**Geared servo for robot arms and pan-tilt heads**

**Who needs it and why**
- Builders of hobby and teaching robots, camera heads and large models have outgrown model-car servos. They want a high torque geared servo motor that takes the same commands.
- We sell it as a component, 10,000 a year.

**What it must do**
- Move 18 kg on a 100 mm arm (17.7 N·m) for 2 s at a time, and hold 6 kg there (5.9 N·m) indefinitely.
- Turn at 120°/s unloaded at 24 V, over 300° of travel.
- Return to a commanded angle within 1°, and know its angle at switch-on without moving.
- Obey 0.5 to 2.5 ms pulses at 3.3 or 5 V, or a 0 to 5 V signal.
- Let users set travel and centre without a computer.

**What it must fit**
- Bracket: a flat plate with four M5 screws, 41 mm across and 43.5 mm along, one pair in line with the shaft. The screws enter 6 mm.
- Arm: a D-hole of 8 × 7 mm in a 15 mm hub. The shaft's tip stands 30 mm beyond the plate's mounting face.
- Supply: 12 to 24 V DC, 3 A at most.

**Limits**
- 115 mm long, 70 mm wide and 135 mm high over everything; 650 g.
- Indoors, dry, 0 to 40 °C, inside the customer's machine. No ingress rating.
- A reversed supply or a stalled arm must not destroy it.
- No holding is needed with the power off.

**Cost**
- €35 factory cost, with tooling spread over three years.

**Our shop**
- We run turning, milling, gear cutting, grinding, presswork, injection moulding and an electronics line. Regular suppliers cover castings, forgings, powder metal, extrusions, heat treatment, plating and catalogue parts.

## Design

## What 18 kg on the arm asks for

The arm puts 17.7 N·m and 177 N of side load on the shaft. The side load acts at mid-hub, 27 mm below the middle of the nearest bearing.

A 555-size brushed motor gives 6,000 rpm free and about 0.20 N·m stalled at 24 V. At 120°/s (20 rpm) the ratio can be at most 300:1. I choose 288.8:1. With 90% per mesh, four meshes pass about 65%, so the peak needs 17.7 / (288.8 × 0.65) = 0.094 N·m, or 2.7 A. The output then slows to about 65°/s.

The winding has 24 V / 5.45 A = 4.4 Ω. At 2.7 A it makes 32 W; three seconds of that warm its 22 g of copper by about 11 K. The lasting load needs about 0.9 A; at a limit of 1.1 A the winding makes 5 W.

## Folding the train into 115 × 70 mm

| Choice | Taken | Alternative | Why it loses |
|---|---|---|---|
| Gear type | spur stages | worm, about 40% efficient | 0.153 N·m and 4.4 A: 85 W in the winding |
| Stages | four | three, split evenly | 6.6:1 each; an 11-tooth pinion of module 1 needs a wheel of about 74 mm |
| Axes | folded | in a straight line | 21.6 + 85.6 + 19.2 = 126 mm long |
| Motor | upright behind the shaft | lying across | 77.5 mm over its shaft |
| Body | flat box | planetary gearbox in line | covers the shaft's upper end and needs an adapter to reach the bracket's screws |
| Case | die-cast | milled from plate | see below |
| Output bearings | lined bushes | 8 × 16 mm ball bearings | about 0.7 kN at rest, less than the load |
| Angle sensor | hollow potentiometer on the output | encoder on the motor | does not know the output's angle at switch-on |

The motor stands 56.5 mm behind the output. The controller board fills the space in front of it, above the gearbox.

The stages are 12:52, 13:52, 11:48 and 11:42, with modules of 0.5, 0.6, 0.8 and 1.0. Neighbouring wheels overlap in plan, so they run at different levels inside a room 12.4 mm high. A spacer stops the first gear from climbing into the third wheel.

## Teeth, pins and the last mesh

The last mesh carries 17.7 N·m / 21 mm = 843 N on 6.5 mm of face. I estimate 440 MPa at the roots and 1,680 MPa on the flanks, without a shock factor. That calls for case-hardened steel. Its flanks endure about 1,500 MPa, so how many peaks they last has to be worked out.

The first two gears carry less and are to be sintered, which saves cutting them. The second gear's pinion is the most loaded of these, at an estimated 280 and 1,220 MPa. That pressed steel lasts at this isn't shown; it needs checking against the supplier's fatigue limits.

A hob cannot cut the third pinion right up to a larger wheel. So it is hobbed right through, its upper teeth, on a turned-down part of the blank, form a spline, and a separate wheel is bonded on.

The third gear's pin is 4 mm thick. The meshes bend it with about 2.5 N·m, which is 400 MPa; 3 mm would see over 900 MPa. The other two pins are 3 mm.

## A shaft with its load outside the bearings

The bushes' middles are 21.9 mm apart. At worst the lower bush carries about 550 N from the teeth and 390 N from the overhang, some 0.9 kN together. On 8 × 6.6 mm of bore that is about 18 MPa. The upper bush carries under 0.6 kN.

In the D section, with a torsion modulus of about 70 mm³, the peak torque gives 250 MPa of shear. Tempered 42CrMo4 with 900 MPa yield takes about 520 MPa in shear, so a single peak passes. Fatigue at the flat's end and at the collar's sharp corner is still to be worked out.

The output wheel is pressed on a 10 mm seat and backed by a key. The shaft's collar rests on the lower flange. A chosen shim leaves 0.1 mm of float at the upper one.

## Knowing the angle

A brass pin in the shaft's top turns the sensor. Its flat lies against a ledge that is milled in the same set-up as the arm's flat, so the zero follows the arm. The track covers 333°, and ten bits give steps of 0.33°.

The flat's play would allow 0.65° of lost motion each way. A drop of soft lacquer takes that up after the board is screwed down.

## Pieces, materials and €35

Assume €40,000 for both casting tools: over 30,000 servos that is €1.33 each. Milling the pair for 25 minutes at €40 an hour would cost about €17, half the whole aim.

Zinc would cast as well. But the 41 cm³ of metal would weigh about 270 g instead of 112 g and bring the servo to some 700 g.

| Pieces | Material | Process and what it asks |
|---|---|---|
| Case halves | aluminium A380 | die casting: draft, walls near 2 mm, 0.3 mm of stock in the cored seats; then machined |
| First and second gear | sintered steel | pressed and hardened, bore ground; plain steps |
| Third pinion, third gear, output wheel | 16MnCr5 | turned, hobbed, case-hardened; room for the hob to run out |
| Motor pinion | 42CrMo4 | turned, hobbed, tempered tough for its press fit |
| Output shaft | 42CrMo4 | turned, milled, ground, nickel plated |
| Sensor pin, gear spacer | brass C360 | turned from bar |
| Heat sink | 6063-T6 | sawn from stock profile, anodised |
| Board | FR4 | two layers, assembled on our line |

Motor, bushes, pins, shims, key, screws, sensor, terminals and electronic parts are bought.

## Current, wires and faults

Four MOSFETs drive the motor. A shunt in the motor's own lead lets the controller allow 2.7 A for 3 s, then 1.1 A. A 1.5 A self-resetting fuse backs it up at 24 V. A stall at 12 V may not open that fuse, so a timer circuit apart from the controller must shut the bridge once the current has stayed above 1.3 A for 4 s, and keep it shut until the supply is cut. It isn't in the circuit yet, and takes a four-fold comparator and a few small parts. A transistor switch blocks a reversed supply. Jumpers choose the command mode, and two trimmers set travel and centre.

Two 0.75 mm² wires run down the motor under two ties, pass below the board and loop up to a screw terminal. No wire crosses the moving joint.

## Closing the lid on a live mesh

1. Press the lower bush, gear pins and dowels into the lower case. Add the lower shims and the second gear.
2. Fit key, wheel and sensor pin to the shaft, and set it in.
3. Add the first gear with its spacer, the bonded third gear, the upper shims and grease.
4. Fit the upper bush and the motor, with its pinion, to the lid.
5. Lower the lid while the motor creeps. The dowels guide the last 6 mm, and the pinion's chamfered teeth enter mesh in the last 3 mm. Drive six screws.
6. Fit the finished board over the sensor pin, then connect and tie the wires.

The board comes off once the motor wires are unclamped, its four screws are out and the lacquer is broken. The motor's screws are inside the gearbox, so changing a motor means opening it.

## Check against the brief

| Target | Verdict |
|---|---|
| 17.7 N·m for 2 s, 5.9 N·m lasting | to be tested at 24 V; rests on 65% efficiency and on the life of the teeth and the shaft, which is still to be shown. The 2.7 A limit gives just 17.8 N·m, with nothing over for starting the arm; it must rise within the supply's 3 A, or the train must prove more efficient |
| 120°/s unloaded | to be tested; 125°/s before gear drag. Drag and a slow motor may together take only 4%, so the motor's speed tolerance must be agreed with its maker, or the ratio lowered |
| 300° travel | met; 333° of track. The controller sets the limits; there is no hard stop |
| Within 1° | to be tested; tooth play 0.38° plus a 0.33° step, before bearing play |
| Angle at switch-on | met within the sensor's 333°, missed beyond; with no hard stop, an arm pushed past that with the power off is lost until it is turned back. The output needs a stop that ends its swing between 300° and 333°; its strength against a falling arm has to be worked out, and so has that of the gear teeth, which must then halt the spinning rotor; it also takes room |
| Commands; user settings | to be tested with the firmware; the circuit has an input for pulses only, so one for 0 to 5 V must be added first |
| 12 to 24 V, 3 A | to be tested; motor limit 2.7 A. At 12 V the peak torque comes only near standstill: 12 V / 4.4 Ω = 2.7 A leaves no voltage for turning, so moving 18 kg is missed there. To the buyer: may that load need 24 V, or is a larger, dearer motor wanted, which may bring the servo past 650 g? |
| Reversed supply, stall | to be tested; a 12 V stall draws about 2.7 A, which may not open the fuse. With the controller alone, its failure would leave 32 W in the winding and might start a fire; the timer circuit, once added, ends that after 4 s, when the copper has warmed by about 15 K. Below its 1.3 A the winding makes at most 7.4 W. The teeth have yet to be worked out for an arm blocked at speed, and for a 24 V stall with the controller failed, which doubles the peak torque until the fuse opens |
| Bracket and arm | met; M5 feet at 41 × 43.5 mm with 6.2 mm of thread, tip 30 mm beyond them, flat 15.5 mm long |
| 115 × 70 × 135 mm | met; about 100 × 62 × 122 mm with ties and wires |
| 650 g | met; about 540 g |
| 0 to 40 °C, indoors | to be tested; gearbox and board are unsealed |
| €35 | not costed; quotes and shop times must be summed before release. Cast case, sintered gears, bushes and bought motor serve it |

The heat sink is generous for 0.2 W per MOSFET: bare, at some 100 K/W, each would warm by about 20 K. If the board runs cool without it, it is the first saving.

I have yet to put the output's stop, the timer circuit and the 0 to 5 V input into the model below, and I will not release it without them. I also need the buyer's answer on 12 V before release, as a larger motor may change the lid's casting.

design.py (build123d, millimetres) builds the pieces and their assembly, and ends with product, the parts list, where each made piece names the folder of its shop programs. Its other words: bodies: what moves as one, the first standing still; joins: how the copies of a body hold; joints: a tree, each at 0 in the pose drawn; couples: gears, screws, belts and cables; cables: drawn only; order: each copy with the way it comes from, and how far; show: about six seconds of the product at work; stands: false if it is held, hung or bolted down; mounted: what a wall, door or bench holds; in_place: wound, tied or threaded where it sits; yearly: how many are made in a year; spec: the ratings, loads, sizes and flows of such a product; drives: what moves each axis; tools: tool points with their payload. Part 1 of 2:

FILE: design.py
"""Open-frame geared servo, 180 kg cm at 24 V: die-cast gearbox, four spur stages, 555 motor, controller board."""
import math

from build123d import *


UP = (Align.CENTER, Align.CENTER, Align.MIN)
DOWN = (Align.CENTER, Align.CENTER, Align.MAX)


def polar(origin, distance, angle):
    return (origin[0] + distance * math.cos(math.radians(angle)), origin[1] + distance * math.sin(math.radians(angle)))


def bearing_of(a, b):
    return math.degrees(math.atan2(b[1] - a[1], b[0] - a[0]))


# ---- Gearbox castings. Both halves have the seam at z = 0 and the front face at y = 0.
CASE_W, CASE_L, CASE_R = 60, 95, 2
LOWER_H, UPPER_H = 8, 8.4
WALL = 2
DRAFT_OUT, DRAFT_BOSS, DRAFT_IN, DRAFT_CORE, DRAFT_LOW = 1.7, 2, 4, 4, 7
SEAM_BREAK, EDGE_R, ROOT_R = 0.2, 0.4, 0.8
SEAM_Z = 45.3  # above the shaft's tip
OUTPUT, MOTOR = (0, 24.5), (0, 81)
SCREW_INSET = 3.6
SCREW_X = CASE_W / 2 - SCREW_INSET
CORNER_SCREWS = [(sx * SCREW_X, y) for sx in (1, -1) for y in (SCREW_INSET, CASE_L - SCREW_INSET)]
SIDE_SCREWS = [(SCREW_X, 37), (-SCREW_X, 33.5)]
CASE_SCREWS = CORNER_SCREWS + SIDE_SCREWS
DOWELS = [(SCREW_X, 64), (-SCREW_X, 16)]  # they guide the lid for its last 6 mm, before gear pins and motor pinion enter
DOWEL_D, DOWEL_L, DOWEL_DEPTH = 3, 12, 6  # ISO 8734
LOBE_R, LOBE_BLEND, POCKET_R = 3, 1.5, 2.5  # metal round the screws
BOSS_D, BOSS_H = 19.2, 6.7
# Output bushes: steel-backed, bronze and PTFE lined, ISO 3547; each bears 7.3 kN at rest and 2.9 kN swinging.
BUSH_SEAT, BUSH_LENGTH, FLANGE_D, FLANGE_T = 10, 7.5, 15, 1  # housing H7
FLANGE_RECESS_D, FLANGE_RECESS_H = 15.6, 2  # its floor is the shoulder that the flange is pressed home on
SEAT_STOCK = 0.3  # left in cored seats for the cutter
POST_D, POST_H = 10, 9
POSTS = [(sx * 18, y) for sx in (1, -1) for y in (11.8, 38.3)]
POST_CORE, POST_CAP = 5.6, 4.5  # cored from inside up to the tapped cap
PAD_W, PAD_FRONT, PAD_H, PAD_R = 31, 44.5, 2.5, 2
PAD_POCKETS = [((5.5, 55), 16, 17), ((-8.8, 61.5), 9.4, 12)]  # centre, width, length
KEEL_W, KEEL_END, KEEL_H = 26, 89, 2  # the pad along the underside
KEEL_POCKETS = [((5, 50), 12, 26), ((2.5, 80.5), 15, 13)]
RIB_W, RIB_H = 2.4, 2  # they stiffen the lid round the upper bearing
FOOT_D, FOOT_H = 9.6, 7.3
FEET = [(sx * 20.5, y) for sx in (1, -1) for y in (OUTPUT[1], 68)]
FOOT_THREAD, FOOT_TAP_DRILL, FOOT_THREAD_L, FOOT_HOLE_L = 5, 4.2, 6.2, 7.8  # M5 for the host's bracket
FOOT_CORE = 3.7
M3, M3_TAP_DRILL, M3_CLEAR, M3_SINK = 3, 2.5, 3.4, 6.3  # countersink to ISO 15065
CASE_SCREW_L, MOTOR_SCREW_L, BOARD_SCREW_L, FLAT_HEAD_D = 16, 8, 6, 5.5
HEAD_RIM = (M3_SINK - FLAT_HEAD_D) / 2
LEAD_IN = 0.3
BOTTOM_Z, TOP_Z = SEAM_Z - LOWER_H, SEAM_Z + UPPER_H
FLOOR_Z, CEILING_Z = BOTTOM_Z + WALL, TOP_Z - WALL

# ---- Gear train, 288.8 : 1. A stage is (module, pinion's teeth, wheel's teeth)
STAGES = [(0.5, 12, 52), (0.6, 13, 52), (0.8, 11, 48), (1.0, 11, 42)]
PRESSURE_ANGLE, SHIFT = 20, 0.4  # pinions are shifted out and wheels in by as much
BACKLASH = 0.05  # off each tooth
ROOT_FILLET = 0.38  # modules
CENTRES = [m * (small + large) / 2 for m, small, large in STAGES]
GEAR_3 = polar(OUTPUT, CENTRES[3], 105)
GEAR_2 = polar(GEAR_3, CENTRES[2], 96)
_span = math.dist(GEAR_2, MOTOR)
GEAR_1 = polar(GEAR_2, CENTRES[1], bearing_of(GEAR_2, MOTOR) - math.degrees(math.acos((CENTRES[1] ** 2 + _span**2 - CENTRES[0] ** 2) / (2 * CENTRES[1] * _span))))
AXES = [MOTOR, GEAR_1, GEAR_2, GEAR_3, OUTPUT]
PIN_D = {1: 3, 2: 3, 3: 4}  # ISO 8734 dowels
PIN_L, PIN_PRESS, PIN_SLIP, GEAR_PLAY = 18, 0.03, 0.03, 0.04
PIN_DEPTH, PIN_HEADROOM = 3, 0.6  # pins and dowels bottom in blind holes of the lower case, and the lid's blind holes shut them in
PIN_REACH = PIN_L - PIN_DEPTH - (CEILING_Z - FLOOR_Z)  # into the lid
PINS = [(AXES[n], d) for n, d in PIN_D.items()]
SHIM_T, END_FLOAT = 0.5, 0.4  # the float outlasts two cast faces and a sintered length
GEAR_Z = FLOOR_Z + SHIM_T
STACK_H = CEILING_Z - FLOOR_Z - 2 * SHIM_T - END_FLOAT
# Third gear, third pinion and output wheel are cut and case-hardened: 440 MPa at the roots and 1680 on the flanks at peak torque.
# The most loaded sintered teeth, the second gear's pinion, have 280 and 1220 at the peak, and 90 and 700 at the lasting torque.
WHEEL_W = {1: 2.5, 2: 2.5, 3: 4, 4: 6.5}
PINION_L = {1: 3.8, 2: STACK_H - WHEEL_W[2], 3: STACK_H - WHEEL_W[3]}
SPLINE_D, SPLINE_BORE = 11.4, 9.5  # the third pinion's teeth are turned down to a spline for its wheel
RELIEF_DEPTH, RELIEF_L = 0.15, 0.8  # undercut at the spline's shoulder, so that the wheel sits flat
SPLINE_PLAY = 0.08  # over the tips and across each tooth: it leaves room for both pieces to move in hardening
SPACER_D, SPACER_BORE, SPACER_L = 5.5, 3.1, STACK_H - PINION_L[1] - WHEEL_W[1]
MOTOR_PINION_L, MOTOR_PINION_BORE = 4.5, 3.155  # 0.02 tight on the motor's 1/8 inch shaft, which is pressed through until it meets the flat anvil
TOOTH_CHAMFER = 0.5  # on the motor pinion's end, which slides into mesh as the lid goes on

# ---- Output shaft, tip at z = 0
SHAFT_D, FLAT_L, FLAT_DEPTH, TIP_CHAMFER = 8, 15.5, 1, 0.5
NICKEL = 0.005  # all over; the ground sizes leave room for it
JOURNAL_PLAY = 0.02  # f7 when plated
FLAT_ANGLE, MID_ANGLE = 205, 180
LOWER_BUSH_Z, UPPER_BUSH_Z = FLOOR_Z - FLANGE_RECESS_H, CEILING_Z + FLANGE_RECESS_H  # the flanges' seats
SEAT_D, SEAT_PRESS, COLLAR_D = 10, 0.03, 12.4  # the press carries 30 N m, and the key backs it up
GUIDE_D = 9.9  # the wheel slides over this and finds the key's round nose about 4 mm before the press grips
SHAFT_SHIM_D, SHAFT_SHIM_T, SHAFT_FLOAT = 14, 0.5, 0.1  # DIN 988, chosen from 0.2 to 0.8 to leave this float
COLLAR_Z, WHEEL_Z = LOWER_BUSH_Z + FLANGE_T, GEAR_Z
GUIDE_Z, SHOULDER_Z = WHEEL_Z + WHEEL_W[4], UPPER_BUSH_Z - FLANGE_T - SHAFT_FLOAT - SHAFT_SHIM_T
KEY_W, KEY_L, KEYSEAT_DEPTH, KEYWAY_DEPTH, KEYWAY_W = 3, 10, 1.8, 1.4, 3.04  # DIN 6885 A, hub D10
KEY_Z = WHEEL_Z + 0.2 + KEY_L / 2
JOURNAL_GROUND, SEAT_GROUND = SHAFT_D - JOURNAL_PLAY - 2 * NICKEL, SEAT_D + SEAT_PRESS - 2 * NICKEL
STEP_Z, LEDGE_H = UPPER_BUSH_Z + BUSH_LENGTH - FLANGE_T, 1.8  # the top is milled down to a ledge in the flat's set-up, and the sensor pin's flat lies against it
SHAFT_L = STEP_Z + LEDGE_H
STEM_D, STEM_L, STEM_HOLE_L = 2.5, 5, 6  # the sensor pin's seat
STEM_PRESS, STEM_PLAY, STEM_BAND = 0.03, 0.04, 1.5  # only the band under the head is tight, so the ledge has clocked the pin before it grips
D_HOLE, D_HOLE_FLAT, SENSOR_PLAY = 4, 1.5, 0.03  # the pin slides into the sensor's 4 x 3.5 D-hole
SENSOR_PIN_D, SENSOR_PIN_L, SENSOR_LEAD_IN = D_HOLE - SENSOR_PLAY, 6.8, 0.4
SENSOR_FLAT = D_HOLE_FLAT - SENSOR_PLAY / 2
LEDGE_X = -SENSOR_FLAT - SENSOR_PLAY / 2

# ---- Motor, size 555; its front face is z = 0
MOTOR_Z = TOP_Z + PAD_H
CAN_D, CAN_L, CAN_RIM, CAN_WALL, CAN_FRONT = 36.2, 57, 1.5, 1, 1.5
PILOT_D, PILOT_L, PILOT_HOLE = 13, 4.5, 13.1
MOTOR_SCREW_X, MOTOR_THREAD_L = 12.5, 4.5
MOTOR_SCREWS = [(MOTOR[0] + sx * MOTOR_SCREW_X, MOTOR[1]) for sx in (1, -1)]
ROTOR_SHAFT_D, ROTOR_FRONT, ROTOR_REAR = 3.175, 13.1, 64.4
VENT_W, VENT_H, VENT_Z = 16.4, 5, 44.3
RIM_NOTCHES = [(0, 3.2, 1.6), (16, 2.8, 2), (-16, 2.8, 2), (45, 2.6, 1), (-45, 2.6, 1)]  # angle from a terminal, width, depth
SLEEVE_D, SLEEVE_Z, SLEEVE_L, SLEEVE_GAP = 38.3, 4.2, 35.4, 5.2
PLATE_T, DOME_D, DOME_H, HUB_D, HUB_H, BUSH_D, BUSH_L = 1, 21, 1.6, 10.4, 5.4, 7, 4
WINDOW_R, WINDOW_W, WINDOW_ARC = 10.4, 3, 40  # the rear plate's curved cooling windows
PIP_D, PIP_H, PIP_R, PIP_ANGLE = 3, 0.4, 14.4, 28  # its embossed pips, either side of each terminal
CARRIER_L, TERMINAL_Y = 8, 14.6
MAGNET_T, MAGNET_Z, MAGNET_L, MAGNET_ARC = 4.8, 6, 33, 135
STACK_D, STACK_Z, STACK_L, POLES = 23.4, 8, 30, 5
END_TURN_L, COMMUTATOR_D, COMMUTATOR_Z, COMMUTATOR_L = 5.5, 8, 45.5, 9

# ---- Board; its underside is z = 0
BOARD_Z = TOP_Z + POST_H
BOARD_W, BOARD_FRONT, BOARD_REAR, BOARD_T, BOARD_R = 55.6, 1.8, 60.4, 1.6, 8
BOARD_TOP = BOARD_Z + BOARD_T
BOARD_SCREW_HOLE, BOARD_SHAFT_HOLE = M3_CLEAR, 4.1  # the pin pilots the board by this hole, so the screws cannot drag the sensor past its rotor's play
PITCH = 2.54
HEADERS, HEADER_DRILL = [(sx * 2.5 * PITCH, 7.2) for sx in (-1, 1)], 1.0
HEADER_PINS = [((col - 1.5) * PITCH, (row - 0.5) * PITCH) for col in range(4) for row in range(2)]
HEADER_H, HEADER_PIN, HEADER_PIN_TOP, LEAD_L = 2.5, 0.64, 8.3, 3
TERMINALS, TERMINAL_PITCH, TERMINAL_DRILL = [((-24, 52.6), 180), ((23.8, 51.6), 0)], 5.08, 1.3  # supply, motor
TERMINAL_L, TERMINAL_W, TERMINAL_H, TERMINAL_MOUTH_Z = 10.8, 7.6, 11, 3
TRIMMERS, TRIMMER_DRILL = [(22.6, 20.6), (22.6, 28.9)], 0.8
TRIMMER_PINS = [(0, -PITCH), (-PITCH, 0), (0, PITCH)]
TRIMMER_W, TRIMMER_L, TRIMMER_H = 7, 7.2, 5
BULK_CAP, SMALL_CAP = (-13.5, 54.6), (-23.6, 25.8)
BULK_SIZE, SMALL_SIZE = (10, 10.8, 1), (6.3, 5.9, 0.8)  # diameter, height, seat
SENSOR_W, SENSOR_L, SENSOR_H, SENSOR_ROTOR_D = 12.4, 12, 2.2, 6
SENSOR_TAGS = [(-SENSOR_W / 2, -2.5), (SENSOR_W / 2, 0), (-SENSOR_W / 2, 2.5), (-SENSOR_W / 2, 0)]  # end, wiper, end, wiper
SINK_X, SINK_Y, SINK_L, SINK_W, SINK_H = 6.6, 51.6, 24.5, 17, 17
SINK_BASE, FIN_ROOT, FIN_TIP, FINS, SINK_CHANNEL = 4.6, 1.6, 1.1, 4, 2.2
FET_H = 2.3
FETS = [(SINK_X + sx * 5.8 + 1, SINK_Y + sy * 3.8) for sy in (-1, 1) for sx in (-1, 1)]  # under the sink
LOCK_WASHER_T = 0.5

# ---- Motor wires and ties
WIRE_D, SHRINK_D, SHRINK_BORE = 2.1, 3.5, 2.3
BLACK_RUN, RED_RUN = (20.4, 15.5), (21.4, 21.5)  # radius and angle at which each runs down the can
TIE_W, TIE_T, TIE_Z, TIE_ANGLE = 3.6, 1.2, (58.5, 102.7), 20
TIE_HEAD_H, TIE_HEAD_L, TIE_HEAD_W = 4.6, 6, 6
TIE_REACH = RED_RUN[0] + WIRE_D / 2 + 0.2
TAG_Z, TAG_LEAN, TAG_L = CAN_L + 1.6, 45, 2.2  # where each solder tag leans inward
BLACK_SHRINK = [(3.2, -8.6, 62.5), (8.6, -5.2, 62.6), (14, -1.4, 62.2)]  # from the motor's front face
RED_SHRINK = [(3.4, 8.8, 63.2), (8.6, 5.6, 63.8), (13.6, 2.8, 63)]


def level(z):
    return Plane.XY.offset(z)


def flat_edges(part, z):
    return part.edges().filter_by(lambda e: abs(e.bounding_box().min.Z - z) < 1e-3 and abs(e.bounding_box().max.Z - z) < 1e-3)


def rims(part, z, centres, d):
    """The circles of about diameter d round the centres at height z."""
    return [e for e in flat_edges(part, z).filter_by(GeomType.CIRCLE) if abs(2 * e.radius - d) < 1 and any(math.dist(tuple(e.arc_center)[:2], c) < 0.01 for c in centres)]


def drafted(sketch, z, amount, angle):
    """The sketch drawn out from height z by amount, its walls leaning in by the draft angle."""
    with BuildPart() as prism:
        for face in sketch.faces():
            block = extrude(level(z) * face, amount=amount, dir=(0, 0, 1), mode=Mode.PRIVATE).solid()
            walls = block.faces().filter_by(lambda f: abs(f.normal_at().Z) < 0.01)
            add(block.draft(walls, level(z), math.copysign(angle, amount)))
    return prism.part


def sunk_hole(z, way, d, depth, mouth):
    """The room of a hole that enters the face at z along way (1 up, -1 down), with a 90 degree mouth."""
    with BuildPart() as room:
        with BuildSketch(Plane.XZ):
            Polygon(*[(r, z + way * h) for r, h in ((0, 0), (mouth / 2, 0), (d / 2, (mouth - d) / 2), (d / 2, depth), (0, depth))][::way], align=None)
        revolve(axis=Axis.Z)
    return room.part


# ================================================================ castings
def case_outline():
    with BuildSketch() as outline:
        with Locations((0, CASE_L / 2)):
            RectangleRounded(CASE_W, CASE_L, CASE_R)
    return outline


def gear_room_outline():
    lobe = 4 * LOBE_R
    with BuildSketch() as room:
        with Locations((0, CASE_L / 2)):
            Rectangle(CASE_W - 2 * WALL, CASE_L - 2 * WALL)
        with Locations(*[(x + math.copysign(LOBE_R, x), y + math.copysign(LOBE_R, y - CASE_L / 2)) for x, y in CORNER_SCREWS]):
            RectangleRounded(lobe, lobe, LOBE_R, mode=Mode.SUBTRACT)
        with Locations(*[(x + math.copysign(LOBE_R, x), y) for x, y in SIDE_SCREWS + DOWELS]):
            SlotOverall(lobe, 2 * LOBE_R, mode=Mode.SUBTRACT)
        at_wall = [v for v in room.vertices() if abs(v.X) > CASE_W / 2 - WALL - 0.01 or abs(v.Y - CASE_L / 2) > CASE_L / 2 - WALL - 0.01]
        fillet(at_wall, LOBE_BLEND)
    return room


def discs(centres, d):
    with BuildSketch(mode=Mode.PRIVATE) as sketch:
        with Locations(*centres):
            Circle(d / 2)
    return sketch


def rounded_panel(centre, width, length, r):
    with BuildSketch(mode=Mode.PRIVATE) as sketch:
        with Locations(centre):
            RectangleRounded(width, length, r)
    return sketch


def gear_room(way, height, pockets, pocket_depth):
    """What the core leaves hollow in a half that rises along way."""
    deep, recess = height - WALL, FLANGE_RECESS_H - SEAT_STOCK
    with BuildPart() as room:
        add(drafted(gear_room_outline(), 0, way * deep, DRAFT_IN))
        fillet(flat_edges(room.part, way * deep), ROOT_R)
        for centre, width, length in pockets:
            add(drafted(rounded_panel(centre, width, length, POCKET_R), way * deep, way * pocket_depth, DRAFT_LOW))
        fillet(flat_edges(room.part, way * (deep + pocket_depth)), ROOT_R)
        add(drafted(discs([OUTPUT], FLANGE_RECESS_D - 2 * SEAT_STOCK), way * deep, way * recess, DRAFT_LOW))
        add(drafted(discs([OUTPUT], BUSH_SEAT - 2 * SEAT_STOCK), way * (deep + recess), way * (WALL + BOSS_H - recess), DRAFT_CORE))
    return room.part


def bush_seat(z, way):
    """The machined room of an output bush that enters the gear room's face at z along way."""
    with BuildPart() as room:
        add(sunk_hole(z, way, FLANGE_RECESS_D, FLANGE_RECESS_H, FLANGE_RECESS_D + 2 * LEAD_IN))
        add(sunk_hole(z + way * FLANGE_RECESS_H, way, BUSH_SEAT, WALL + BOSS_H - FLANGE_RECESS_H, BUSH_SEAT + 2 * FLANGE_T))
    return room.part


def upper_case_skin():
    with BuildPart() as skin:
        Box(2 * CASE_W, 4 * CASE_L, UPPER_H, align=UP)
        add(drafted(rounded_panel((0, PAD_FRONT + CASE_L / 2), PAD_W, CASE_L, PAD_R), UPPER_H, PAD_H, DRAFT_LOW))
        fillet([e for e in flat_edges(skin.part, UPPER_H) if e.length < CASE_L], ROOT_R)
        fillet(flat_edges(skin.part, UPPER_H + PAD_H), EDGE_R)
        add(drafted(case_outline(), 0, UPPER_H + 2 * PAD_H, DRAFT_OUT), mode=Mode.INTERSECT)  # the motor pad runs out flush with the rear face
        chamfer(flat_edges(skin.part, 0), SEAM_BREAK)
        for centres, d, high in (([OUTPUT], BOSS_D, BOSS_H), (POSTS, POST_D, POST_H)):
            add(drafted(discs(centres, d), UPPER_H, high, DRAFT_BOSS))
            fillet(rims(skin.part, UPPER_H, centres, d), ROOT_R)
            fillet(rims(skin.part, UPPER_H + high, centres, d), EDGE_R)
    return skin.part


def upper_casting():
    ceiling = UPPER_H - WALL
    with BuildPart() as casting:
        add(upper_case_skin())
        add(gear_room(1, UPPER_H, PAD_POCKETS, PAD_H), mode=Mode.SUBTRACT)
        add(drafted(discs(POSTS, POST_CORE), ceiling, WALL + POST_H - POST_CAP, DRAFT_CORE), mode=Mode.SUBTRACT)
        fillet(rims(casting.part, UPPER_H + POST_H - POST_CAP, POSTS, POST_CORE - 1), ROOT_R)
        add(drafted(discs([MOTOR], PILOT_HOLE - 2 * SEAT_STOCK), ceiling, WALL + PAD_H, DRAFT_CORE), mode=Mode.SUBTRACT)
        with BuildSketch(mode=Mode.PRIVATE) as ribs:
            for angle, wall_at in ((0, CASE_W / 2), (180, CASE_W / 2), (270, OUTPUT[1])):
                start, end = BOSS_D / 2 + 0.4, wall_at - 2 * WALL
                with Locations(polar(OUTPUT, (start + end) / 2, angle)):
                    SlotOverall(end - start, RIB_W, rotation=angle)
        add(drafted(ribs, ceiling, -RIB_H, DRAFT_LOW))
        fillet(flat_edges(casting.part, ceiling).filter_by(lambda e: min(e.distance_to(level(ceiling) * rib) for rib in ribs.faces()) < 0.01), ROOT_R)
    return casting.part


def make_upper_case():
    ceiling, through = UPPER_H - WALL, WALL + PAD_H
    with BuildPart() as case:
        add(upper_casting())
        with Locations(OUTPUT):
            add(bush_seat(ceiling, 1), mode=Mode.SUBTRACT)
        with Locations(MOTOR):
            add(sunk_hole(UPPER_H + PAD_H, -1, PILOT_HOLE, through, PILOT_HOLE + 2 * LEAD_IN), mode=Mode.SUBTRACT)
        for at, d in PINS:
            with Locations(at):
                add(sunk_hole(ceiling, 1, d + PIN_SLIP, PIN_REACH + PIN_HEADROOM, d + 2 * LEAD_IN), mode=Mode.SUBTRACT)
        with Locations(*DOWELS):
            add(sunk_hole(0, 1, DOWEL_D + PIN_SLIP, DOWEL_L - DOWEL_DEPTH + PIN_HEADROOM, DOWEL_D + 2 * LEAD_IN), mode=Mode.SUBTRACT)
        with Locations(*MOTOR_SCREWS):
            add(sunk_hole(ceiling, 1, M3_CLEAR, through, M3_SINK), mode=Mode.SUBTRACT)
        with Locations(*CASE_SCREWS):
            add(sunk_hole(UPPER_H, -1, M3, UPPER_H, M3 + 2 * LEAD_IN), mode=Mode.SUBTRACT)
        with Locations(*POSTS):
            add(sunk_hole(UPPER_H + POST_H, -1, M3, POST_CAP + 1, M3 + 2 * LEAD_IN), mode=Mode.SUBTRACT)
    return case.part


def lower_case_skin():
    with BuildPart() as skin:
        add(drafted(case_outline(), 0, -LOWER_H, DRAFT_OUT))
        chamfer(flat_edges(skin.part, 0), SEAM_BREAK)
        fillet(flat_edges(skin.part, -LOWER_H), EDGE_R)
        for centres, d, high in (([OUTPUT], BOSS_D, BOSS_H), (FEET, FOOT_D, FOOT_H)):
            add(drafted(discs(centres, d), -LOWER_H, -high, DRAFT_BOSS))
            fillet(rims(skin.part, -LOWER_H, centres, d), ROOT_R)
            fillet(rims(skin.part, -LOWER_H - high, centres, d), EDGE_R)
        with BuildPart(mode=Mode.PRIVATE) as keel:
            with Locations((0, CASE_L / 2, -LOWER_H)):
                Box(CASE_W - 2 * WALL, CASE_L - 2 * WALL, WALL, align=UP)
            add(drafted(rounded_panel((0, (OUTPUT[1] + KEEL_END) / 2), KEEL_W, KEEL_END - OUTPUT[1], PAD_R), -LOWER_H, -KEEL_H, DRAFT_LOW))
            fillet([e for e in flat_edges(keel.part, -LOWER_H) if abs(e.center().X) < KEEL_W / 2 + 0.1 and OUTPUT[1] - 0.1 < e.center().Y < KEEL_END + 0.1], ROOT_R)
        add(keel.part)
        fillet(rims(skin.part, -LOWER_H - KEEL_H, [OUTPUT], BOSS_D), ROOT_R)
        add(drafted(discs(FEET, FOOT_CORE), -LOWER_H - FOOT_H, FOOT_THREAD_L, DRAFT_CORE), mode=Mode.SUBTRACT)
    return skin.part


def lower_casting():
    with BuildPart() as casting:
        add(lower_case_skin())
        add(gear_room(-1, LOWER_H, KEEL_POCKETS, KEEL_H), mode=Mode.SUBTRACT)
    return casting.part


def make_lower_case():
    floor, foot_end = WALL - LOWER_H, -LOWER_H - FOOT_H
    with BuildPart() as case:
        add(lower_casting())
        with Locations(OUTPUT):
            add(bush_seat(floor, -1), mode=Mode.SUBTRACT)
        for at, d in PINS:
            with Locations(at):
                add(sunk_hole(floor, -1, d - PIN_PRESS, PIN_DEPTH, d + 2 * LEAD_IN), mode=Mode.SUBTRACT)
        with Locations(*DOWELS):
            add(sunk_hole(0, -1, DOWEL_D - PIN_PRESS, DOWEL_DEPTH, DOWEL_D + 2 * LEAD_IN), mode=Mode.SUBTRACT)
        with Locations(*CASE_SCREWS):
            add(sunk_hole(-LOWER_H, 1, M3_CLEAR, LOWER_H, M3_SINK), mode=Mode.SUBTRACT)
        with Locations(*FEET):
            add(sunk_hole(foot_end, 1, FOOT_THREAD, FOOT_THREAD_L, FOOT_THREAD + 2 * LEAD_IN), mode=Mode.SUBTRACT)
            add(sunk_hole(foot_end, 1, FOOT_TAP_DRILL, FOOT_HOLE_L, FOOT_THREAD), mode=Mode.SUBTRACT)
    return case.part


# ================================================================ gears
def tip_d(module, count, shift):
    return module * (count + 2 + 2 * shift)


def teeth(module, count, shift, thinned=BACKLASH):
    """Involute teeth whose flanks blend into the root circle by fillets; the first points along +x."""
    alpha, origin, step = math.radians(PRESSURE_ANGLE), (0, 0), 360 / count
    pitch_r, tip_r, fillet_r = module * count / 2, tip_d(module, count, shift) / 2, ROOT_FILLET * module
    base_r, root_r = pitch_r * math.cos(alpha), tip_r - 2.25 * module
    at_base = math.degrees((module * (math.pi / 2 + 2 * shift * math.tan(alpha)) - thinned) / (2 * pitch_r) + math.tan(alpha) - alpha)

    def flank(roll):
        """The point of the involute that is unwound by this length from the base circle."""
        normal = at_base - math.degrees(roll / base_r)
        return polar(polar(origin, base_r, normal), roll, normal + 90)

    first_roll, last_roll = math.sqrt(max((root_r + fillet_r) ** 2 - base_r**2, 0)) - fillet_r, math.sqrt(tip_r**2 - base_r**2)
    points = [flank(max(first_roll, 0) + (last_roll - max(first_roll, 0)) * k / 7) for k in range(8)]
    if first_roll > 0:
        foot, centre = points[0], polar(points[0], fillet_r, at_base - math.degrees(first_roll / base_r) + 90)
    else:  # the flank runs on radially below the base circle
        foot = polar(origin, math.sqrt(root_r * (root_r + 2 * fillet_r)), at_base)
        centre = polar(foot, fillet_r, at_base + 90)
    toe = polar(origin, root_r, bearing_of(origin, centre))
    with BuildLine() as side:
        RadiusArc(toe, foot, -fillet_r)
        if first_roll <= 0:
            Line(foot, points[0])
        Spline(*points)
    with BuildLine() as tooth:
        add(side.line)
        mirror(side.line, Plane.XZ)
        Line(points[-1], (points[-1][0], -points[-1][1]))
        ThreePointArc(toe, polar(origin, root_r, step / 2), polar(origin, root_r, step - bearing_of(origin, toe)))
    with BuildSketch() as outline:
        make_face([edge.rotate(Axis.Z, k * step) for k in range(count) for edge in tooth.edges()])
    return outline.sketch


def wheel_teeth(stage):
    module, _, count = STAGES[stage - 1]
    return teeth(module, count, -SHIFT)


def pinion_teeth(stage):
    module, count, _ = STAGES[stage - 1]
    return teeth(module, count, SHIFT)


def compound_gear(n, way, bore):
    """Wheel of stage n and pinion of the next in one pressing. They meet at z = 0, and the pinion points along way."""
    with BuildPart() as gear:
        extrude(wheel_teeth(n), amount=WHEEL_W[n], dir=(0, 0, -way))
        extrude(pinion_teeth(n + 1), amount=PINION_L[n], dir=(0, 0, way))
        Cylinder(bore / 2, 2 * STACK_H, mode=Mode.SUBTRACT)
    return gear.part


PINION_WAY = {1: -1, 2: 1}


def make_first_gear():
    return compound_gear(1, PINION_WAY[1], PIN_D[1] + GEAR_PLAY)


def make_second_gear():
    return compound_gear(2, PINION_WAY[2], PIN_D[2] + GEAR_PLAY)


def spline_hole():
    with BuildSketch() as hole:
        add(teeth(*STAGES[3][:2], SHIFT, BACKLASH - SPLINE_PLAY))
        Circle(SPLINE_D / 2, mode=Mode.INTERSECT)
        Circle(SPLINE_BORE / 2)
    return hole.sketch


def make_third_gear():
    """The third stage's wheel, which slides onto the third pinion's spline up to its full teeth."""
    with BuildPart() as wheel:
        extrude(wheel_teeth(3), amount=WHEEL_W[3], dir=(0, 0, 1))
        extrude(spline_hole(), amount=WHEEL_W[3], dir=(0, 0, 1), mode=Mode.SUBTRACT)
    return wheel.part


def turned_blank(profile):
    """A solid of the (radius, z) profile, which runs upward."""
    with BuildPart() as blank:
        with BuildSketch(Plane.XZ):
            Polygon((0, profile[0][1]), *profile, (0, profile[-1][1]), align=None)
        revolve(axis=Axis.Z)
    return blank.part


def make_third_pinion():
    tip, spline = tip_d(*STAGES[3][:2], SHIFT) / 2, (SPLINE_D - SPLINE_PLAY) / 2
    bore = PIN_D[3] + GEAR_PLAY
    with BuildPart() as pinion:
        extrude(pinion_teeth(4), amount=STACK_H, dir=(0, 0, 1))
        add(turned_blank([(tip + 1, 0), (tip + 1, PINION_L[3]), (spline - RELIEF_DEPTH, PINION_L[3]), (spline - RELIEF_DEPTH, PINION_L[3] + RELIEF_L / 2),
                          (spline, PINION_L[3] + RELIEF_L), (spline, STACK_H - LEAD_IN), (spline - LEAD_IN, STACK_H)]), mode=Mode.INTERSECT)
        add(sunk_hole(STACK_H, -1, bore, STACK_H, bore + 2 * LEAD_IN), mode=Mode.SUBTRACT)
    return pinion.part


def make_motor_pinion():
    tip = tip_d(*STAGES[0][:2], SHIFT) / 2
    with BuildPart() as pinion:
        extrude(pinion_teeth(1), amount=MOTOR_PINION_L, dir=(0, 0, 1))
        add(turned_blank([(tip - TOOTH_CHAMFER, 0), (tip + TOOTH_CHAMFER, 2 * TOOTH_CHAMFER), (tip + TOOTH_CHAMFER, MOTOR_PINION_L)]), mode=Mode.INTERSECT)
        add(sunk_hole(MOTOR_PINION_L, -1, MOTOR_PINION_BORE, MOTOR_PINION_L, MOTOR_PINION_BORE + 2 * LEAD_IN), mode=Mode.SUBTRACT)
    return pinion.part


def make_output_wheel():
    with BuildPart() as wheel:
        extrude(wheel_teeth(4), amount=WHEEL_W[4], dir=(0, 0, 1))
        add(sunk_hole(0, 1, SEAT_D, WHEEL_W[4], SEAT_D + 4 * LEAD_IN), mode=Mode.SUBTRACT)
        Box(SEAT_D / 2 + KEYWAY_DEPTH, KEYWAY_W, WHEEL_W[4], align=(Align.MIN, Align.CENTER, Align.MIN), mode=Mode.SUBTRACT)
    return wheel.part


def make_gear_spacer():
    with BuildPart() as spacer:
        Cylinder(SPACER_D / 2, SPACER_L, align=UP)
        chamfer(spacer.edges().filter_by(GeomType.CIRCLE), LEAD_IN)
        Cylinder(SPACER_BORE / 2, SPACER_L, align=UP, mode=Mode.SUBTRACT)
    return spacer.part


# ================================================================ output shaft
def shaft_profile():
    """(radius, z) from the tip to the top."""
    journal, seat, collar, guide, c = JOURNAL_GROUND / 2, SEAT_GROUND / 2, COLLAR_D / 2, GUIDE_D / 2, LEAD_IN
    return [(journal - TIP_CHAMFER, 0), (journal, TIP_CHAMFER), (journal, COLLAR_Z), (collar, COLLAR_Z), (collar, WHEEL_Z),
            (seat, WHEEL_Z), (seat, GUIDE_Z), (guide, GUIDE_Z + c), (guide, SHOULDER_Z - c), (guide - c, SHOULDER_Z),
            (journal, SHOULDER_Z), (journal, SHAFT_L - TIP_CHAMFER), (journal - TIP_CHAMFER, SHAFT_L)]


def make_output_shaft():
    with BuildPart() as shaft:
        add(turned_blank(shaft_profile()))
        with Locations((SHAFT_D / 2 - FLAT_DEPTH, 0, 0)):  # for the arm's D-hole, 8 x 7
            Box(SHAFT_D, SHAFT_D, FLAT_L, align=(Align.MIN, Align.CENTER, Align.MIN), mode=Mode.SUBTRACT)
        with BuildSketch(Plane.YZ.offset(SEAT_D / 2 - KEYSEAT_DEPTH)):
            with Locations((0, KEY_Z)):
                SlotOverall(KEY_L, KEY_W, rotation=90)
        extrude(amount=COLLAR_D, mode=Mode.SUBTRACT)
        with BuildSketch(Plane.XZ):  # the step that leaves the ledge, with its lead-in
            Polygon((LEDGE_X, STEP_Z), (SHAFT_D, STEP_Z), (SHAFT_D, SHAFT_L), (LEDGE_X - LEAD_IN, SHAFT_L), (LEDGE_X, SHAFT_L - LEAD_IN), align=None)
        extrude(amount=SHAFT_D, both=True, mode=Mode.SUBTRACT)
        add(sunk_hole(STEP_Z, -1, STEM_D, STEM_HOLE_L, STEM_D + LEAD_IN), mode=Mode.SUBTRACT)
    return shaft.part


def sensor_pin_profile():
    """(radius, z) from the stem's end to the top; the head stands on z = 0."""
    guide, band, head, c = (STEM_D - STEM_PLAY) / 2, (STEM_D + STEM_PRESS) / 2, SENSOR_PIN_D / 2, LEAD_IN
    return [(guide - c, -STEM_L), (guide, c - STEM_L), (guide, -STEM_BAND), (band, 0.1 - STEM_BAND), (band, 0),
            (head, 0), (head, SENSOR_PIN_L - SENSOR_LEAD_IN), (head - SENSOR_LEAD_IN, SENSOR_PIN_L)]


def make_sensor_pin():
    """One flat serves the shaft's ledge below and the sensor's D-hole above."""
    with BuildPart() as pin:
        add(turned_blank(sensor_pin_profile()))
        with Locations((SENSOR_FLAT, 0, 0)):
            Box(SENSOR_PIN_D, SENSOR_PIN_D, SENSOR_PIN_L, align=(Align.MIN, Align.CENTER, Align.MIN), mode=Mode.SUBTRACT)
    return pin.part


# ================================================================ board and heat sink
def board_holes():
    """(centre, diameter) of every hole but the vias."""
    holes = [(at, BOARD_SCREW_HOLE) for at in POSTS] + [(OUTPUT, BOARD_SHAFT_HOLE)]
    holes += [((x + dx, y + dy), HEADER_DRILL) for x, y in HEADERS for dx, dy in HEADER_PINS]
    holes += [((x + dx, y + dy), TRIMMER_DRILL) for x, y in TRIMMERS for dx, dy in TRIMMER_PINS]
    return holes + [((x, y + side * TERMINAL_PITCH / 2), TERMINAL_DRILL) for (x, y), _ in TERMINALS for side in (-1, 1)]


def make_board():
    with BuildPart() as board:
        with BuildSketch() as outline:
            with Locations((0, BOARD_FRONT)):
                Rectangle(BOARD_W, BOARD_REAR - BOARD_FRONT, align=(Align.CENTER, Align.MIN))
            fillet(outline.vertices().group_by(Axis.Y)[0], BOARD_R)
            for at, d in board_holes():
                with Locations(at):
                    Circle(d / 2, mode=Mode.SUBTRACT)
        extrude(amount=BOARD_T)
    return board.part


def sink_section():
    fin_pitch = (SINK_W - FIN_ROOT) / (FINS - 1)
    with BuildSketch() as section:
        Rectangle(SINK_W, SINK_BASE, align=(Align.CENTER, Align.MIN))
        with Locations((0, SINK_BASE)), GridLocations(fin_pitch, 0, FINS, 1):
            Polygon((-FIN_ROOT / 2, 0), (FIN_ROOT / 2, 0), (FIN_TIP / 2, SINK_H - SINK_BASE), (-FIN_TIP / 2, SINK_H - SINK_BASE), align=None)
        with Locations((-fin_pitch, SINK_BASE), (fin_pitch, SINK_BASE)):  # the stock profile's two screw channels
            SlotOverall(2 * SINK_CHANNEL, SINK_CHANNEL - 0.2, rotation=90, mode=Mode.SUBTRACT)
        fillet([v for v in section.vertices() if v.Y > SINK_H - 0.1 or v.Y < 0.1], EDGE_R)
        fillet([v for v in section.vertices() if abs(v.Y - SINK_BASE) < 0.01 and abs(v.X) < fin_pitch / 2], 2 * EDGE_R)
    return section.sketch


def make_heat_sink():
    with BuildPart() as sink:
        with BuildSketch(Plane.YZ):
            add(sink_section())
        extrude(amount=SINK_L / 2, both=True)
    return sink.part


# ================================================================ bought: the motor
CAN_BORE = CAN_D - 2 * CAN_WALL
ROTOR_BORE = ROTOR_SHAFT_D + 0.04


def make_motor_can():
    with BuildPart() as can:
        Cylinder(CAN_D / 2, CAN_L + CAN_RIM, align=UP)
        fillet(flat_edges(can.part, 0), 1)
        Cylinder(PILOT_D / 2, PILOT_L, align=DOWN)
        chamfer(flat_edges(can.part, -PILOT_L), 0.5)
        with Locations((0, 0, CAN_FRONT)):
            Cylinder(CAN_BORE / 2, CAN_L, align=UP, mode=Mode.SUBTRACT)
            Cylinder(BUSH_D / 2, CAN_FRONT + PILOT_L, align=DOWN, mode=Mode.SUBTRACT)
        with GridLocations(2 * MOTOR_SCREW_X, 0, 2, 1):
            Cylinder(M3 / 2 + 1, MOTOR_THREAD_L, align=UP)
            Cylinder(M3 / 2, MOTOR_THREAD_L, align=UP, mode=Mode.SUBTRACT)
        with BuildSketch(Plane.XZ):
            with Locations((0, VENT_Z)):
                SlotOverall(VENT_W, VENT_H)
        extrude(amount=CAN_D, both=True, mode=Mode.SUBTRACT)
        for angle, width, depth in RIM_NOTCHES:
            with Locations((0, 0, CAN_L + CAN_RIM)):
                Box(width, CAN_D + 2, depth, rotation=(0, 0, angle), align=DOWN, mode=Mode.SUBTRACT)
    return can.part


def make_flux_sleeve():
    with BuildPart() as sleeve:
        with BuildSketch(level(SLEEVE_Z)):
            Circle(SLEEVE_D / 2)
            Circle(CAN_D / 2, mode=Mode.SUBTRACT)
            Rectangle(SLEEVE_D, SLEEVE_GAP, align=(Align.MAX, Align.CENTER), mode=Mode.SUBTRACT)
        extrude(amount=SLEEVE_L)
    return sleeve.part


def make_motor_magnet():
    with BuildPart() as magnet:
        with BuildSketch(Plane.XZ):
            with Locations((CAN_BORE / 2, MAGNET_Z)):
                Rectangle(MAGNET_T, MAGNET_L, align=(Align.MAX, Align.MIN))
        revolve(axis=Axis.Z, revolution_arc=MAGNET_ARC)
    return magnet.part


def make_motor_bush():
    with BuildPart() as bush:
        Cylinder(BUSH_D / 2, BUSH_L, align=UP)
        Cylinder(ROTOR_BORE / 2, BUSH_L, align=UP, mode=Mode.SUBTRACT)
    return bush.part


def make_rear_plate():
    z = CAN_L
    with BuildPart() as plate:
        with BuildSketch(Plane.XZ):
            Polygon((BUSH_D / 2, z + HUB_H), (BUSH_D / 2, z + DOME_H - PLATE_T), (DOME_D / 2 - 0.4, z + DOME_H - PLATE_T), (DOME_D / 2 + 1.2, z - PLATE_T), (CAN_BORE / 2, z - PLATE_T),
                    (CAN_BORE / 2, z), (DOME_D / 2 + 1.6, z), (DOME_D / 2, z + DOME_H), (HUB_D / 2, z + DOME_H), (HUB_D / 2, z + HUB_H - 1), (HUB_D / 2 - 1, z + HUB_H), align=None)
        revolve(axis=Axis.Z)
        fillet(rims(plate.part, z + DOME_H, [(0, 0)], HUB_D) + rims(plate.part, z + HUB_H - 1, [(0, 0)], HUB_D) + rims(plate.part, z + HUB_H, [(0, 0)], HUB_D - 2), PLATE_T)
        with Locations(*[(*polar((0, 0), PIP_R, terminal + side * PIP_ANGLE), z) for terminal in (90, 270) for side in (-1, 1)]):
            Cone(PIP_D / 2, PIP_D / 2 - PIP_H / 2, PIP_H, align=UP)
        with BuildSketch(level(z - PLATE_T)):
            with BuildSketch(mode=Mode.PRIVATE) as window:
                with BuildLine():
                    inner, outer = (CenterArc((0, 0), WINDOW_R + side * WINDOW_W / 2, -WINDOW_ARC / 2, WINDOW_ARC) for side in (-1, 1))
                    Line(inner @ 0, outer @ 0)
                    Line(inner @ 1, outer @ 1)
                make_face()
                fillet(window.vertices(), 0.5)
            with PolarLocations(0, 4, start_angle=45):
                add(window.sketch)
            with PolarLocations(DOME_D / 2 - 2, 2):
                Circle(1.15)
            with PolarLocations(CAN_BORE / 2, 2, start_angle=90):  # the carrier's terminal posts stand in these
                Rectangle(8, 7)
        extrude(amount=PLATE_T + DOME_H, mode=Mode.SUBTRACT)
    return plate.part


def make_brush_carrier():
    top = CAN_L - PLATE_T
    with BuildPart() as carrier:
        with BuildSketch(level(top - CARRIER_L)):
            Circle(CAN_BORE / 2)
            Circle(CAN_BORE / 2 - 1.5, mode=Mode.SUBTRACT)
        extrude(amount=CARRIER_L)
        with BuildSketch(level(top - CARRIER_L)):
            with PolarLocations(CAN_BORE / 2, 2, start_angle=90):
                Rectangle(8, 7)
            Circle(CAN_BORE / 2, mode=Mode.INTERSECT)
        extrude(amount=CARRIER_L + PLATE_T + 0.4)
        with Locations((0, 0, top - CARRIER_L)), PolarLocations(TERMINAL_Y, 2, start_angle=90):
            Box(0.5, 1.8, CARRIER_L + 2 * PLATE_T, align=UP, mode=Mode.SUBTRACT)
    return carrier.part


def tag_axis(side):
    """Start and direction of the soldered end of the tag on that side of the motor (-1 front, 1 rear)."""
    return Vector(0, side * TERMINAL_Y, TAG_Z), Vector(0, -side * math.sin(math.radians(TAG_LEAN)), math.cos(math.radians(TAG_LEAN)))


def make_motor_terminal():
    """The front solder tag with its brush leaf."""
    start, way = tag_axis(-1)
    foot = CAN_L - PLATE_T - CARRIER_L
    with BuildPart() as tag:
        with Locations((0, -TERMINAL_Y, foot - 0.4)):
            Box(1.8, 0.5, TAG_Z - foot + 0.4, align=UP)
        with Locations((0, -TERMINAL_Y, foot)):
            Box(1.8, TERMINAL_Y - COMMUTATOR_D / 2 - 3, 0.4, align=(Align.CENTER, Align.MIN, Align.MAX))
        with Locations(start):
            Sphere(SHRINK_BORE / 2 - 0.05)
        with BuildSketch(Plane(start, z_dir=way)):
            Circle(SHRINK_BORE / 2)
        extrude(amount=TAG_L)
    return tag.part


def make_brush():
    with BuildPart() as brush:
        with BuildSketch(level(CAN_L - PLATE_T - CARRIER_L)):
            Rectangle(3.5, COMMUTATOR_D / 2 + 6, align=(Align.CENTER, Align.MAX))
            Circle(COMMUTATOR_D / 2 + 0.02, mode=Mode.SUBTRACT)
        extrude(amount=4.5)
    return brush.part


def make_motor_shaft():
    with BuildPart() as shaft:
        with Locations((0, 0, -ROTOR_FRONT)):
            Cylinder(ROTOR_SHAFT_D / 2, ROTOR_FRONT + ROTOR_REAR, align=UP)
        chamfer(shaft.edges().filter_by(GeomType.CIRCLE), 0.4)
        for z, length in ((BUSH_L - PILOT_L + 0.1, 2), (COMMUTATOR_Z + COMMUTATOR_L, CAN_L + HUB_H - BUSH_L - COMMUTATOR_Z - COMMUTATOR_L - 0.4)):  # thrust collars
            with Locations((0, 0, z)):
                Cylinder(BUSH_D / 2 - 1, length, align=UP)
    return shaft.part


def rotor_lamination():
    with BuildSketch() as lamination:
        Circle(STACK_D / 2)
        Circle(STACK_D / 2 - 1.4, mode=Mode.SUBTRACT)
        with PolarLocations(STACK_D / 2, POLES, start_angle=180 / POLES):
            Rectangle(4, 2, mode=Mode.SUBTRACT)
        with PolarLocations(STACK_D / 4 - 0.5, POLES):
            Rectangle(STACK_D / 2 - 1, 3)
        Circle(4)
        Circle(ROTOR_SHAFT_D / 2, mode=Mode.SUBTRACT)
    return lamination.sketch

def make_rotor_stack():
    with BuildPart() as stack:
        with BuildSketch(level(STACK_Z)):
            add(rotor_lamination())
        extrude(amount=STACK_L)
    return stack.part


def make_rotor_winding():
    with BuildPart() as winding:
        with Locations((0, 0, STACK_Z - END_TURN_L)):
            Cylinder(STACK_D / 2 - 2, STACK_L + 2 * END_TURN_L, align=UP)
        fillet(winding.edges().filter_by(GeomType.CIRCLE), 3.5)
        Cylinder(4.5, CAN_L, align=UP, mode=Mode.SUBTRACT)
        add(make_rotor_stack(), mode=Mode.SUBTRACT)
    return winding.part


def make_commutator():
    with BuildPart() as commutator:
        with BuildSketch(level(COMMUTATOR_Z)):
            Circle(COMMUTATOR_D / 2)
            with PolarLocations(COMMUTATOR_D / 2, POLES):
                Rectangle(1.2, 0.4, mode=Mode.SUBTRACT)
        extrude(amount=COMMUTATOR_L)
        with Locations((0, 0, COMMUTATOR_Z)):  # riser, to which the coils are joined
            Cylinder(6, COMMUTATOR_Z - STACK_Z - STACK_L - END_TURN_L, align=DOWN)
        Cylinder(ROTOR_SHAFT_D / 2, CAN_L, align=UP, mode=Mode.SUBTRACT)
    return commutator.part


# ================================================================ bought: parts on the board, which stand on z = 0
def make_terminal_housing():
    """Two-way screw terminal; the wires enter from +x."""
    w, high = TERMINAL_W / 2, TERMINAL_H
    with BuildPart() as housing:
        with BuildSketch(Plane.XZ):
            Polygon((-w, 0), (w, 0), (w, 6.8), (w - 1.5, high), (1 - w, high), (0.7 - w, 6.8), (-w, 6.8), align=None)
        extrude(amount=TERMINAL_L / 2, both=True)
        with Locations((0.6 - w, -TERMINAL_L / 2, 0)):  # dovetail for the next block
            Box(1.2, 1.2, 6.8, align=UP)
        with GridLocations(0, TERMINAL_PITCH, 1, 2):
            with Locations((-2.4, 0, 0.7)):
                Box(TERMINAL_W, 3.9, 5.4, align=(Align.MIN, Align.CENTER, Align.MIN), mode=Mode.SUBTRACT)
            with Locations((-0.2, 0, 6)):
                Cylinder(1.9, high, align=UP, mode=Mode.SUBTRACT)
            Cylinder(0.5, 1, align=UP, mode=Mode.SUBTRACT)
    return housing.part


def make_terminal_clamp():
    with BuildPart() as clamp:
        with BuildSketch(Plane.YZ.offset(-2.4)):
            with Locations((0, 3.4)):
                RectangleRounded(3.9, 5.4, 0.6)
            with Locations((0, TERMINAL_MOUTH_Z)):
                RectangleRounded(3, WIRE_D, 0.3, mode=Mode.SUBTRACT)
        extrude(amount=5.4)
        with Locations((0, 0, 0.8)):
            Cylinder(0.5, BOARD_T + LEAD_L, align=DOWN)
        with Locations((-0.2, 0, 6)):
            Cylinder(1.75, 3.2, align=UP)
        with Locations((-0.2, 0, 9.2)):
            Box(0.6, 4, 0.8, rotation=(0, 0, 30), align=DOWN, mode=Mode.SUBTRACT)
    return clamp.part


def make_header_base():
    with BuildPart() as base:
        with BuildSketch():
            with GridLocations(PITCH, 0, 4, 1):
                Rectangle(PITCH, 2 * PITCH)
            with GridLocations(PITCH, 2 * PITCH, 5, 2):  # nicks at which the strip is broken
                Rectangle(0.7, 0.7, rotation=45, mode=Mode.SUBTRACT)
            with Locations(*HEADER_PINS):
                Rectangle(HEADER_PIN, HEADER_PIN, mode=Mode.SUBTRACT)
        extrude(amount=HEADER_H)
        Box(4 * PITCH, PITCH - 1, 0.4, align=UP, mode=Mode.SUBTRACT)
    return base.part


def make_header_pin():
    with BuildPart() as pin:
        with Locations((0, 0, -LEAD_L)):
            Box(HEADER_PIN, HEADER_PIN, LEAD_L + HEADER_PIN_TOP, align=UP)
        chamfer(flat_edges(pin.part, HEADER_PIN_TOP), 0.15)
    return pin.part


def make_jumper():
    with BuildPart() as jumper:
        Box(2 * PITCH - 0.1, PITCH - 0.1, 6.4, align=UP)
        with Locations((0, 0, 5.2)), GridLocations(0, PITCH, 1, 2):  # finger grooves
            Box(2 * PITCH, 0.6, 0.8, mode=Mode.SUBTRACT)
        with GridLocations(PITCH, 0, 2, 1):
            Box(HEADER_PIN, HEADER_PIN, 6, align=UP, mode=Mode.SUBTRACT)
    return jumper.part


def make_trimmer():
    with BuildPart() as body:
        Box(TRIMMER_W, TRIMMER_L, TRIMMER_H, align=UP)
        fillet(body.edges().filter_by(Axis.Z), 0.3)
        with Locations((TRIMMER_W / 2, 0, 0)), GridLocations(0, 2.1, 1, 3):
            Box(0.9, 0.9, TRIMMER_H - 0.6, align=UP, mode=Mode.SUBTRACT)
        with Locations((0, 0, TRIMMER_H)):
            Cylinder(1.6, 2, align=DOWN, mode=Mode.SUBTRACT)
            with PolarLocations(2.5, 9, start_angle=60, angular_range=270):  # scale ticks
                Box(0.7, 0.25, 0.15, align=DOWN, mode=Mode.SUBTRACT)
        with Locations(*TRIMMER_PINS):
            Cylinder(0.25, LEAD_L, align=DOWN)
    return body.part


def make_trimmer_rotor():
    with BuildPart() as rotor:
        with Locations((0, 0, TRIMMER_H)):
            Cylinder(1.6, 2, align=DOWN)
            for angle in (35, 125):
                Box(2.6, 0.6, 0.9, rotation=(0, 0, angle), align=DOWN, mode=Mode.SUBTRACT)
    return rotor.part


def capacitor_can(d, high, seat):
    with BuildPart() as can:
        with Locations((0, 0, seat)):
            Cylinder(d / 2, high - seat, align=UP)
        fillet(can.edges().filter_by(GeomType.CIRCLE), 0.4)
        with Locations((0, 0, seat + d / 6)):  # crimped waist
            Torus(d / 2 + 0.3, 0.7, mode=Mode.SUBTRACT)
    return can.part


def capacitor_base(d, seat):
    with BuildPart() as base:
        with BuildSketch() as square:
            Rectangle(d + 0.3, d + 0.3)
            chamfer(square.vertices().group_by(Axis.X)[0], d / 6)
        extrude(amount=2 * seat)
        with Locations((0, 0, seat)):
            Cylinder(d / 2, seat, align=UP, mode=Mode.SUBTRACT)
            Box(d + 1, d / 2, seat, align=UP, mode=Mode.SUBTRACT)
            Box(d / 2, d + 1, seat, align=UP, mode=Mode.SUBTRACT)
    return base.part


def make_bulk_capacitor_can():
    return capacitor_can(*BULK_SIZE)


def make_bulk_capacitor_base():
    return capacitor_base(*BULK_SIZE[::2])


def make_small_capacitor_can():
    return capacitor_can(*SMALL_SIZE)


def make_small_capacitor_base():
    return capacitor_base(*SMALL_SIZE[::2])


def make_sensor_body():
    with BuildPart() as body:
        with BuildSketch() as outline:
            Rectangle(SENSOR_W, SENSOR_L)
            chamfer(outline.vertices().group_by(Axis.X)[-1], 3.2)
            chamfer(outline.vertices().group_by(Axis.X)[0], 1)
        extrude(amount=SENSOR_H)
        with Locations(*SENSOR_TAGS):
            Box(2, 1, 0.3, align=UP)
        Cylinder(SENSOR_ROTOR_D / 2 + 0.05, SENSOR_H, align=UP, mode=Mode.SUBTRACT)
        with Locations((0, 0, SENSOR_H / 2)):
            Cylinder(SENSOR_ROTOR_D / 2 + 1.6, 0.9, mode=Mode.SUBTRACT)
        with Locations((1.6 - SENSOR_W / 2, 0, SENSOR_H)):  # the cover's gate dimple
            Cylinder(0.5, 0.15, align=DOWN, mode=Mode.SUBTRACT)
    return body.part


def make_sensor_rotor():
    with BuildPart() as rotor:
        with Locations((0, 0, SENSOR_H / 2)):
            Cylinder(SENSOR_ROTOR_D / 2, SENSOR_H - 0.2)
            Cylinder(SENSOR_ROTOR_D / 2 + 1.5, 0.6)  # wiper disc
        with BuildSketch():
            Circle(D_HOLE / 2)
            with Locations((D_HOLE_FLAT, 0)):
                Rectangle(2, 4, align=(Align.MIN, Align.CENTER), mode=Mode.SUBTRACT)
        extrude(amount=SENSOR_H, mode=Mode.SUBTRACT)
    return rotor.part


def make_mosfet():
    """TO-252, tab toward -x."""
    with BuildPart() as fet:
        with Locations((-0.3, 0)):
            Box(6.1, 6.5, FET_H, align=UP)
        with Locations((-3.7, 0)):
            Box(1.2, 5.3, 0.5, align=UP)
        with Locations((4.1, 0)), GridLocations(0, 4.56, 1, 2):
            Box(3, 0.8, 0.5, align=UP)
    return fet.part


# ================================================================ bought: bushes, fasteners, sleeves and ties
def ring(outer, inner, high):
    with BuildPart() as part:
        Cylinder(outer / 2, high, align=UP)
        Cylinder(inner / 2, high, align=UP, mode=Mode.SUBTRACT)
    return part.part


def make_output_bush():
    """The flange seats on z = 0 and the body goes down; the strip's joint is at -y, square to the teeth's force."""
    lead, joint = 0.6, 0.2
    with BuildPart() as bush:
        add(turned_blank([(BUSH_SEAT / 2 - lead / 3, FLANGE_T - BUSH_LENGTH), (BUSH_SEAT / 2, FLANGE_T - BUSH_LENGTH + lead), (BUSH_SEAT / 2, 0), (FLANGE_D / 2, 0), (FLANGE_D / 2, FLANGE_T)]))
        Cylinder(SHAFT_D / 2, 2 * BUSH_LENGTH, mode=Mode.SUBTRACT)
        fillet(rims(bush.part, FLANGE_T, [(0, 0)], SHAFT_D), 0.9 * FLANGE_T)
        Box(joint, FLANGE_D, 2 * BUSH_LENGTH, align=(Align.CENTER, Align.MAX, Align.CENTER), mode=Mode.SUBTRACT)
    return bush.part


def dowel(d, length):
    """The 15 degree lead, which goes in first, is at z = 0."""
    lead = {3: 0.5, 4: 0.63}[d]
    with BuildPart() as pin:
        add(turned_blank([(d / 2 - lead * math.tan(math.radians(15)), 0), (d / 2, lead), (d / 2, length)]))
        fillet(flat_edges(pin.part, length), 0.08 * d)
    return pin.part


def make_key():
    with BuildPart() as key:
        with BuildSketch():
            SlotOverall(KEY_L, KEY_W)
        extrude(amount=KEY_W)
        chamfer(flat_edges(key.part, 0) + flat_edges(key.part, KEY_W), 0.2)
    return key.part


def cross_recess(top):
    with BuildPart() as recess:
        for angle in (0, 90):
            with BuildSketch(Plane.XZ.rotated((0, 0, angle))):
                Polygon((-0.5, top - 1.6), (0.5, top - 1.6), (1.6, top), (-1.6, top), align=None)
            extrude(amount=0.35, both=True)
    return recess.part


def countersunk_screw(length):
    """ISO 7046 M3; the head's top is z = 0."""
    with BuildPart() as screw:
        Cylinder(FLAT_HEAD_D / 2, HEAD_RIM, align=DOWN)
        add(sunk_hole(-HEAD_RIM, -1, M3, length - HEAD_RIM, FLAT_HEAD_D))
        chamfer(flat_edges(screw.part, -length), 0.4)
        add(cross_recess(0), mode=Mode.SUBTRACT)
        with Locations((0, 0, -length)):  # the rolled tip is cupped
            Cone(0.8, 0.2, 0.3, align=UP, mode=Mode.SUBTRACT)
    return screw.part


def make_board_screw():
    with BuildPart() as screw:
        Cylinder(2.9, 1.9, align=UP)
        fillet(flat_edges(screw.part, 1.9), 1.4)
        Cylinder(M3 / 2, BOARD_SCREW_L, align=DOWN)
        chamfer(flat_edges(screw.part, -BOARD_SCREW_L), 0.35)
        add(cross_recess(1.9), mode=Mode.SUBTRACT)
    return screw.part


def make_lock_washer():
    with BuildPart() as washer:
        add(ring(5.4, 3.1, LOCK_WASHER_T))
        Box(4, 0.3, LOCK_WASHER_T, align=(Align.MIN, Align.CENTER, Align.MIN), mode=Mode.SUBTRACT)
    return washer.part


def shrink_path(side, points):
    start, way = tag_axis(side)
    with BuildLine() as path:
        Line(start, start + way * TAG_L)
        Spline(start + way * TAG_L, *points, tangents=(way, Vector(points[-1]) - Vector(points[-2]) - Vector(0, 0, 0.6)))
    return path.wire()


def shrink_sleeve(side, points):
    start, way = tag_axis(side)
    with BuildPart() as sleeve:
        with BuildSketch(Plane(start, z_dir=way)):
            Circle(SHRINK_D / 2)
            Circle(SHRINK_BORE / 2, mode=Mode.SUBTRACT)
        sweep(path=shrink_path(side, points))
    return sleeve.part


def make_front_sleeve():
    return shrink_sleeve(-1, BLACK_SHRINK)


def make_rear_sleeve():
    return shrink_sleeve(1, RED_SHRINK)


def tie_loop(grown):
    """The outline of can and wires that the strap is drawn round; the head is toward +x."""
    can_r, wires_r = CAN_D / 2 + grown, 4 + grown
    hub = TIE_REACH - 4
    angle = math.degrees(math.acos((can_r - wires_r) / hub))
    with BuildSketch() as loop:
        with BuildLine():
            on_can, on_wires = ([polar(centre, r, side * angle) for side in (1, -1)] for centre, r in (((0, 0), can_r), ((hub, 0), wires_r)))
            ThreePointArc(on_can[0], (-can_r, 0), on_can[1])
            Line(on_can[1], on_wires[1])
            ThreePointArc(on_wires[1], (hub + wires_r, 0), on_wires[0])
            Line(on_wires[0], on_can[0])
        make_face()
    return loop.sketch


def make_cable_tie():
    with BuildPart() as tie:
        extrude(tie_loop(TIE_T), amount=TIE_W / 2, both=True)
        with Locations((TIE_REACH + 0.6, 0, 0)):
            head = Box(TIE_HEAD_H + 0.6, TIE_HEAD_L, TIE_HEAD_W, align=(Align.MIN, Align.CENTER, Align.CENTER), mode=Mode.PRIVATE)
        add(head.fillet(0.7, head.edges()))
        with Locations((TIE_REACH + TIE_T + TIE_HEAD_H, 0, 0)):  # the pawl's window, with the cut tail in it
            Box(3, 3.4, TIE_W + 0.4, mode=Mode.SUBTRACT)
            with Locations((-1, 0.8, 0)):
                Box(2, TIE_T, TIE_W)
        extrude(tie_loop(0), amount=TIE_HEAD_W, both=True, mode=Mode.SUBTRACT)
    return tie.part
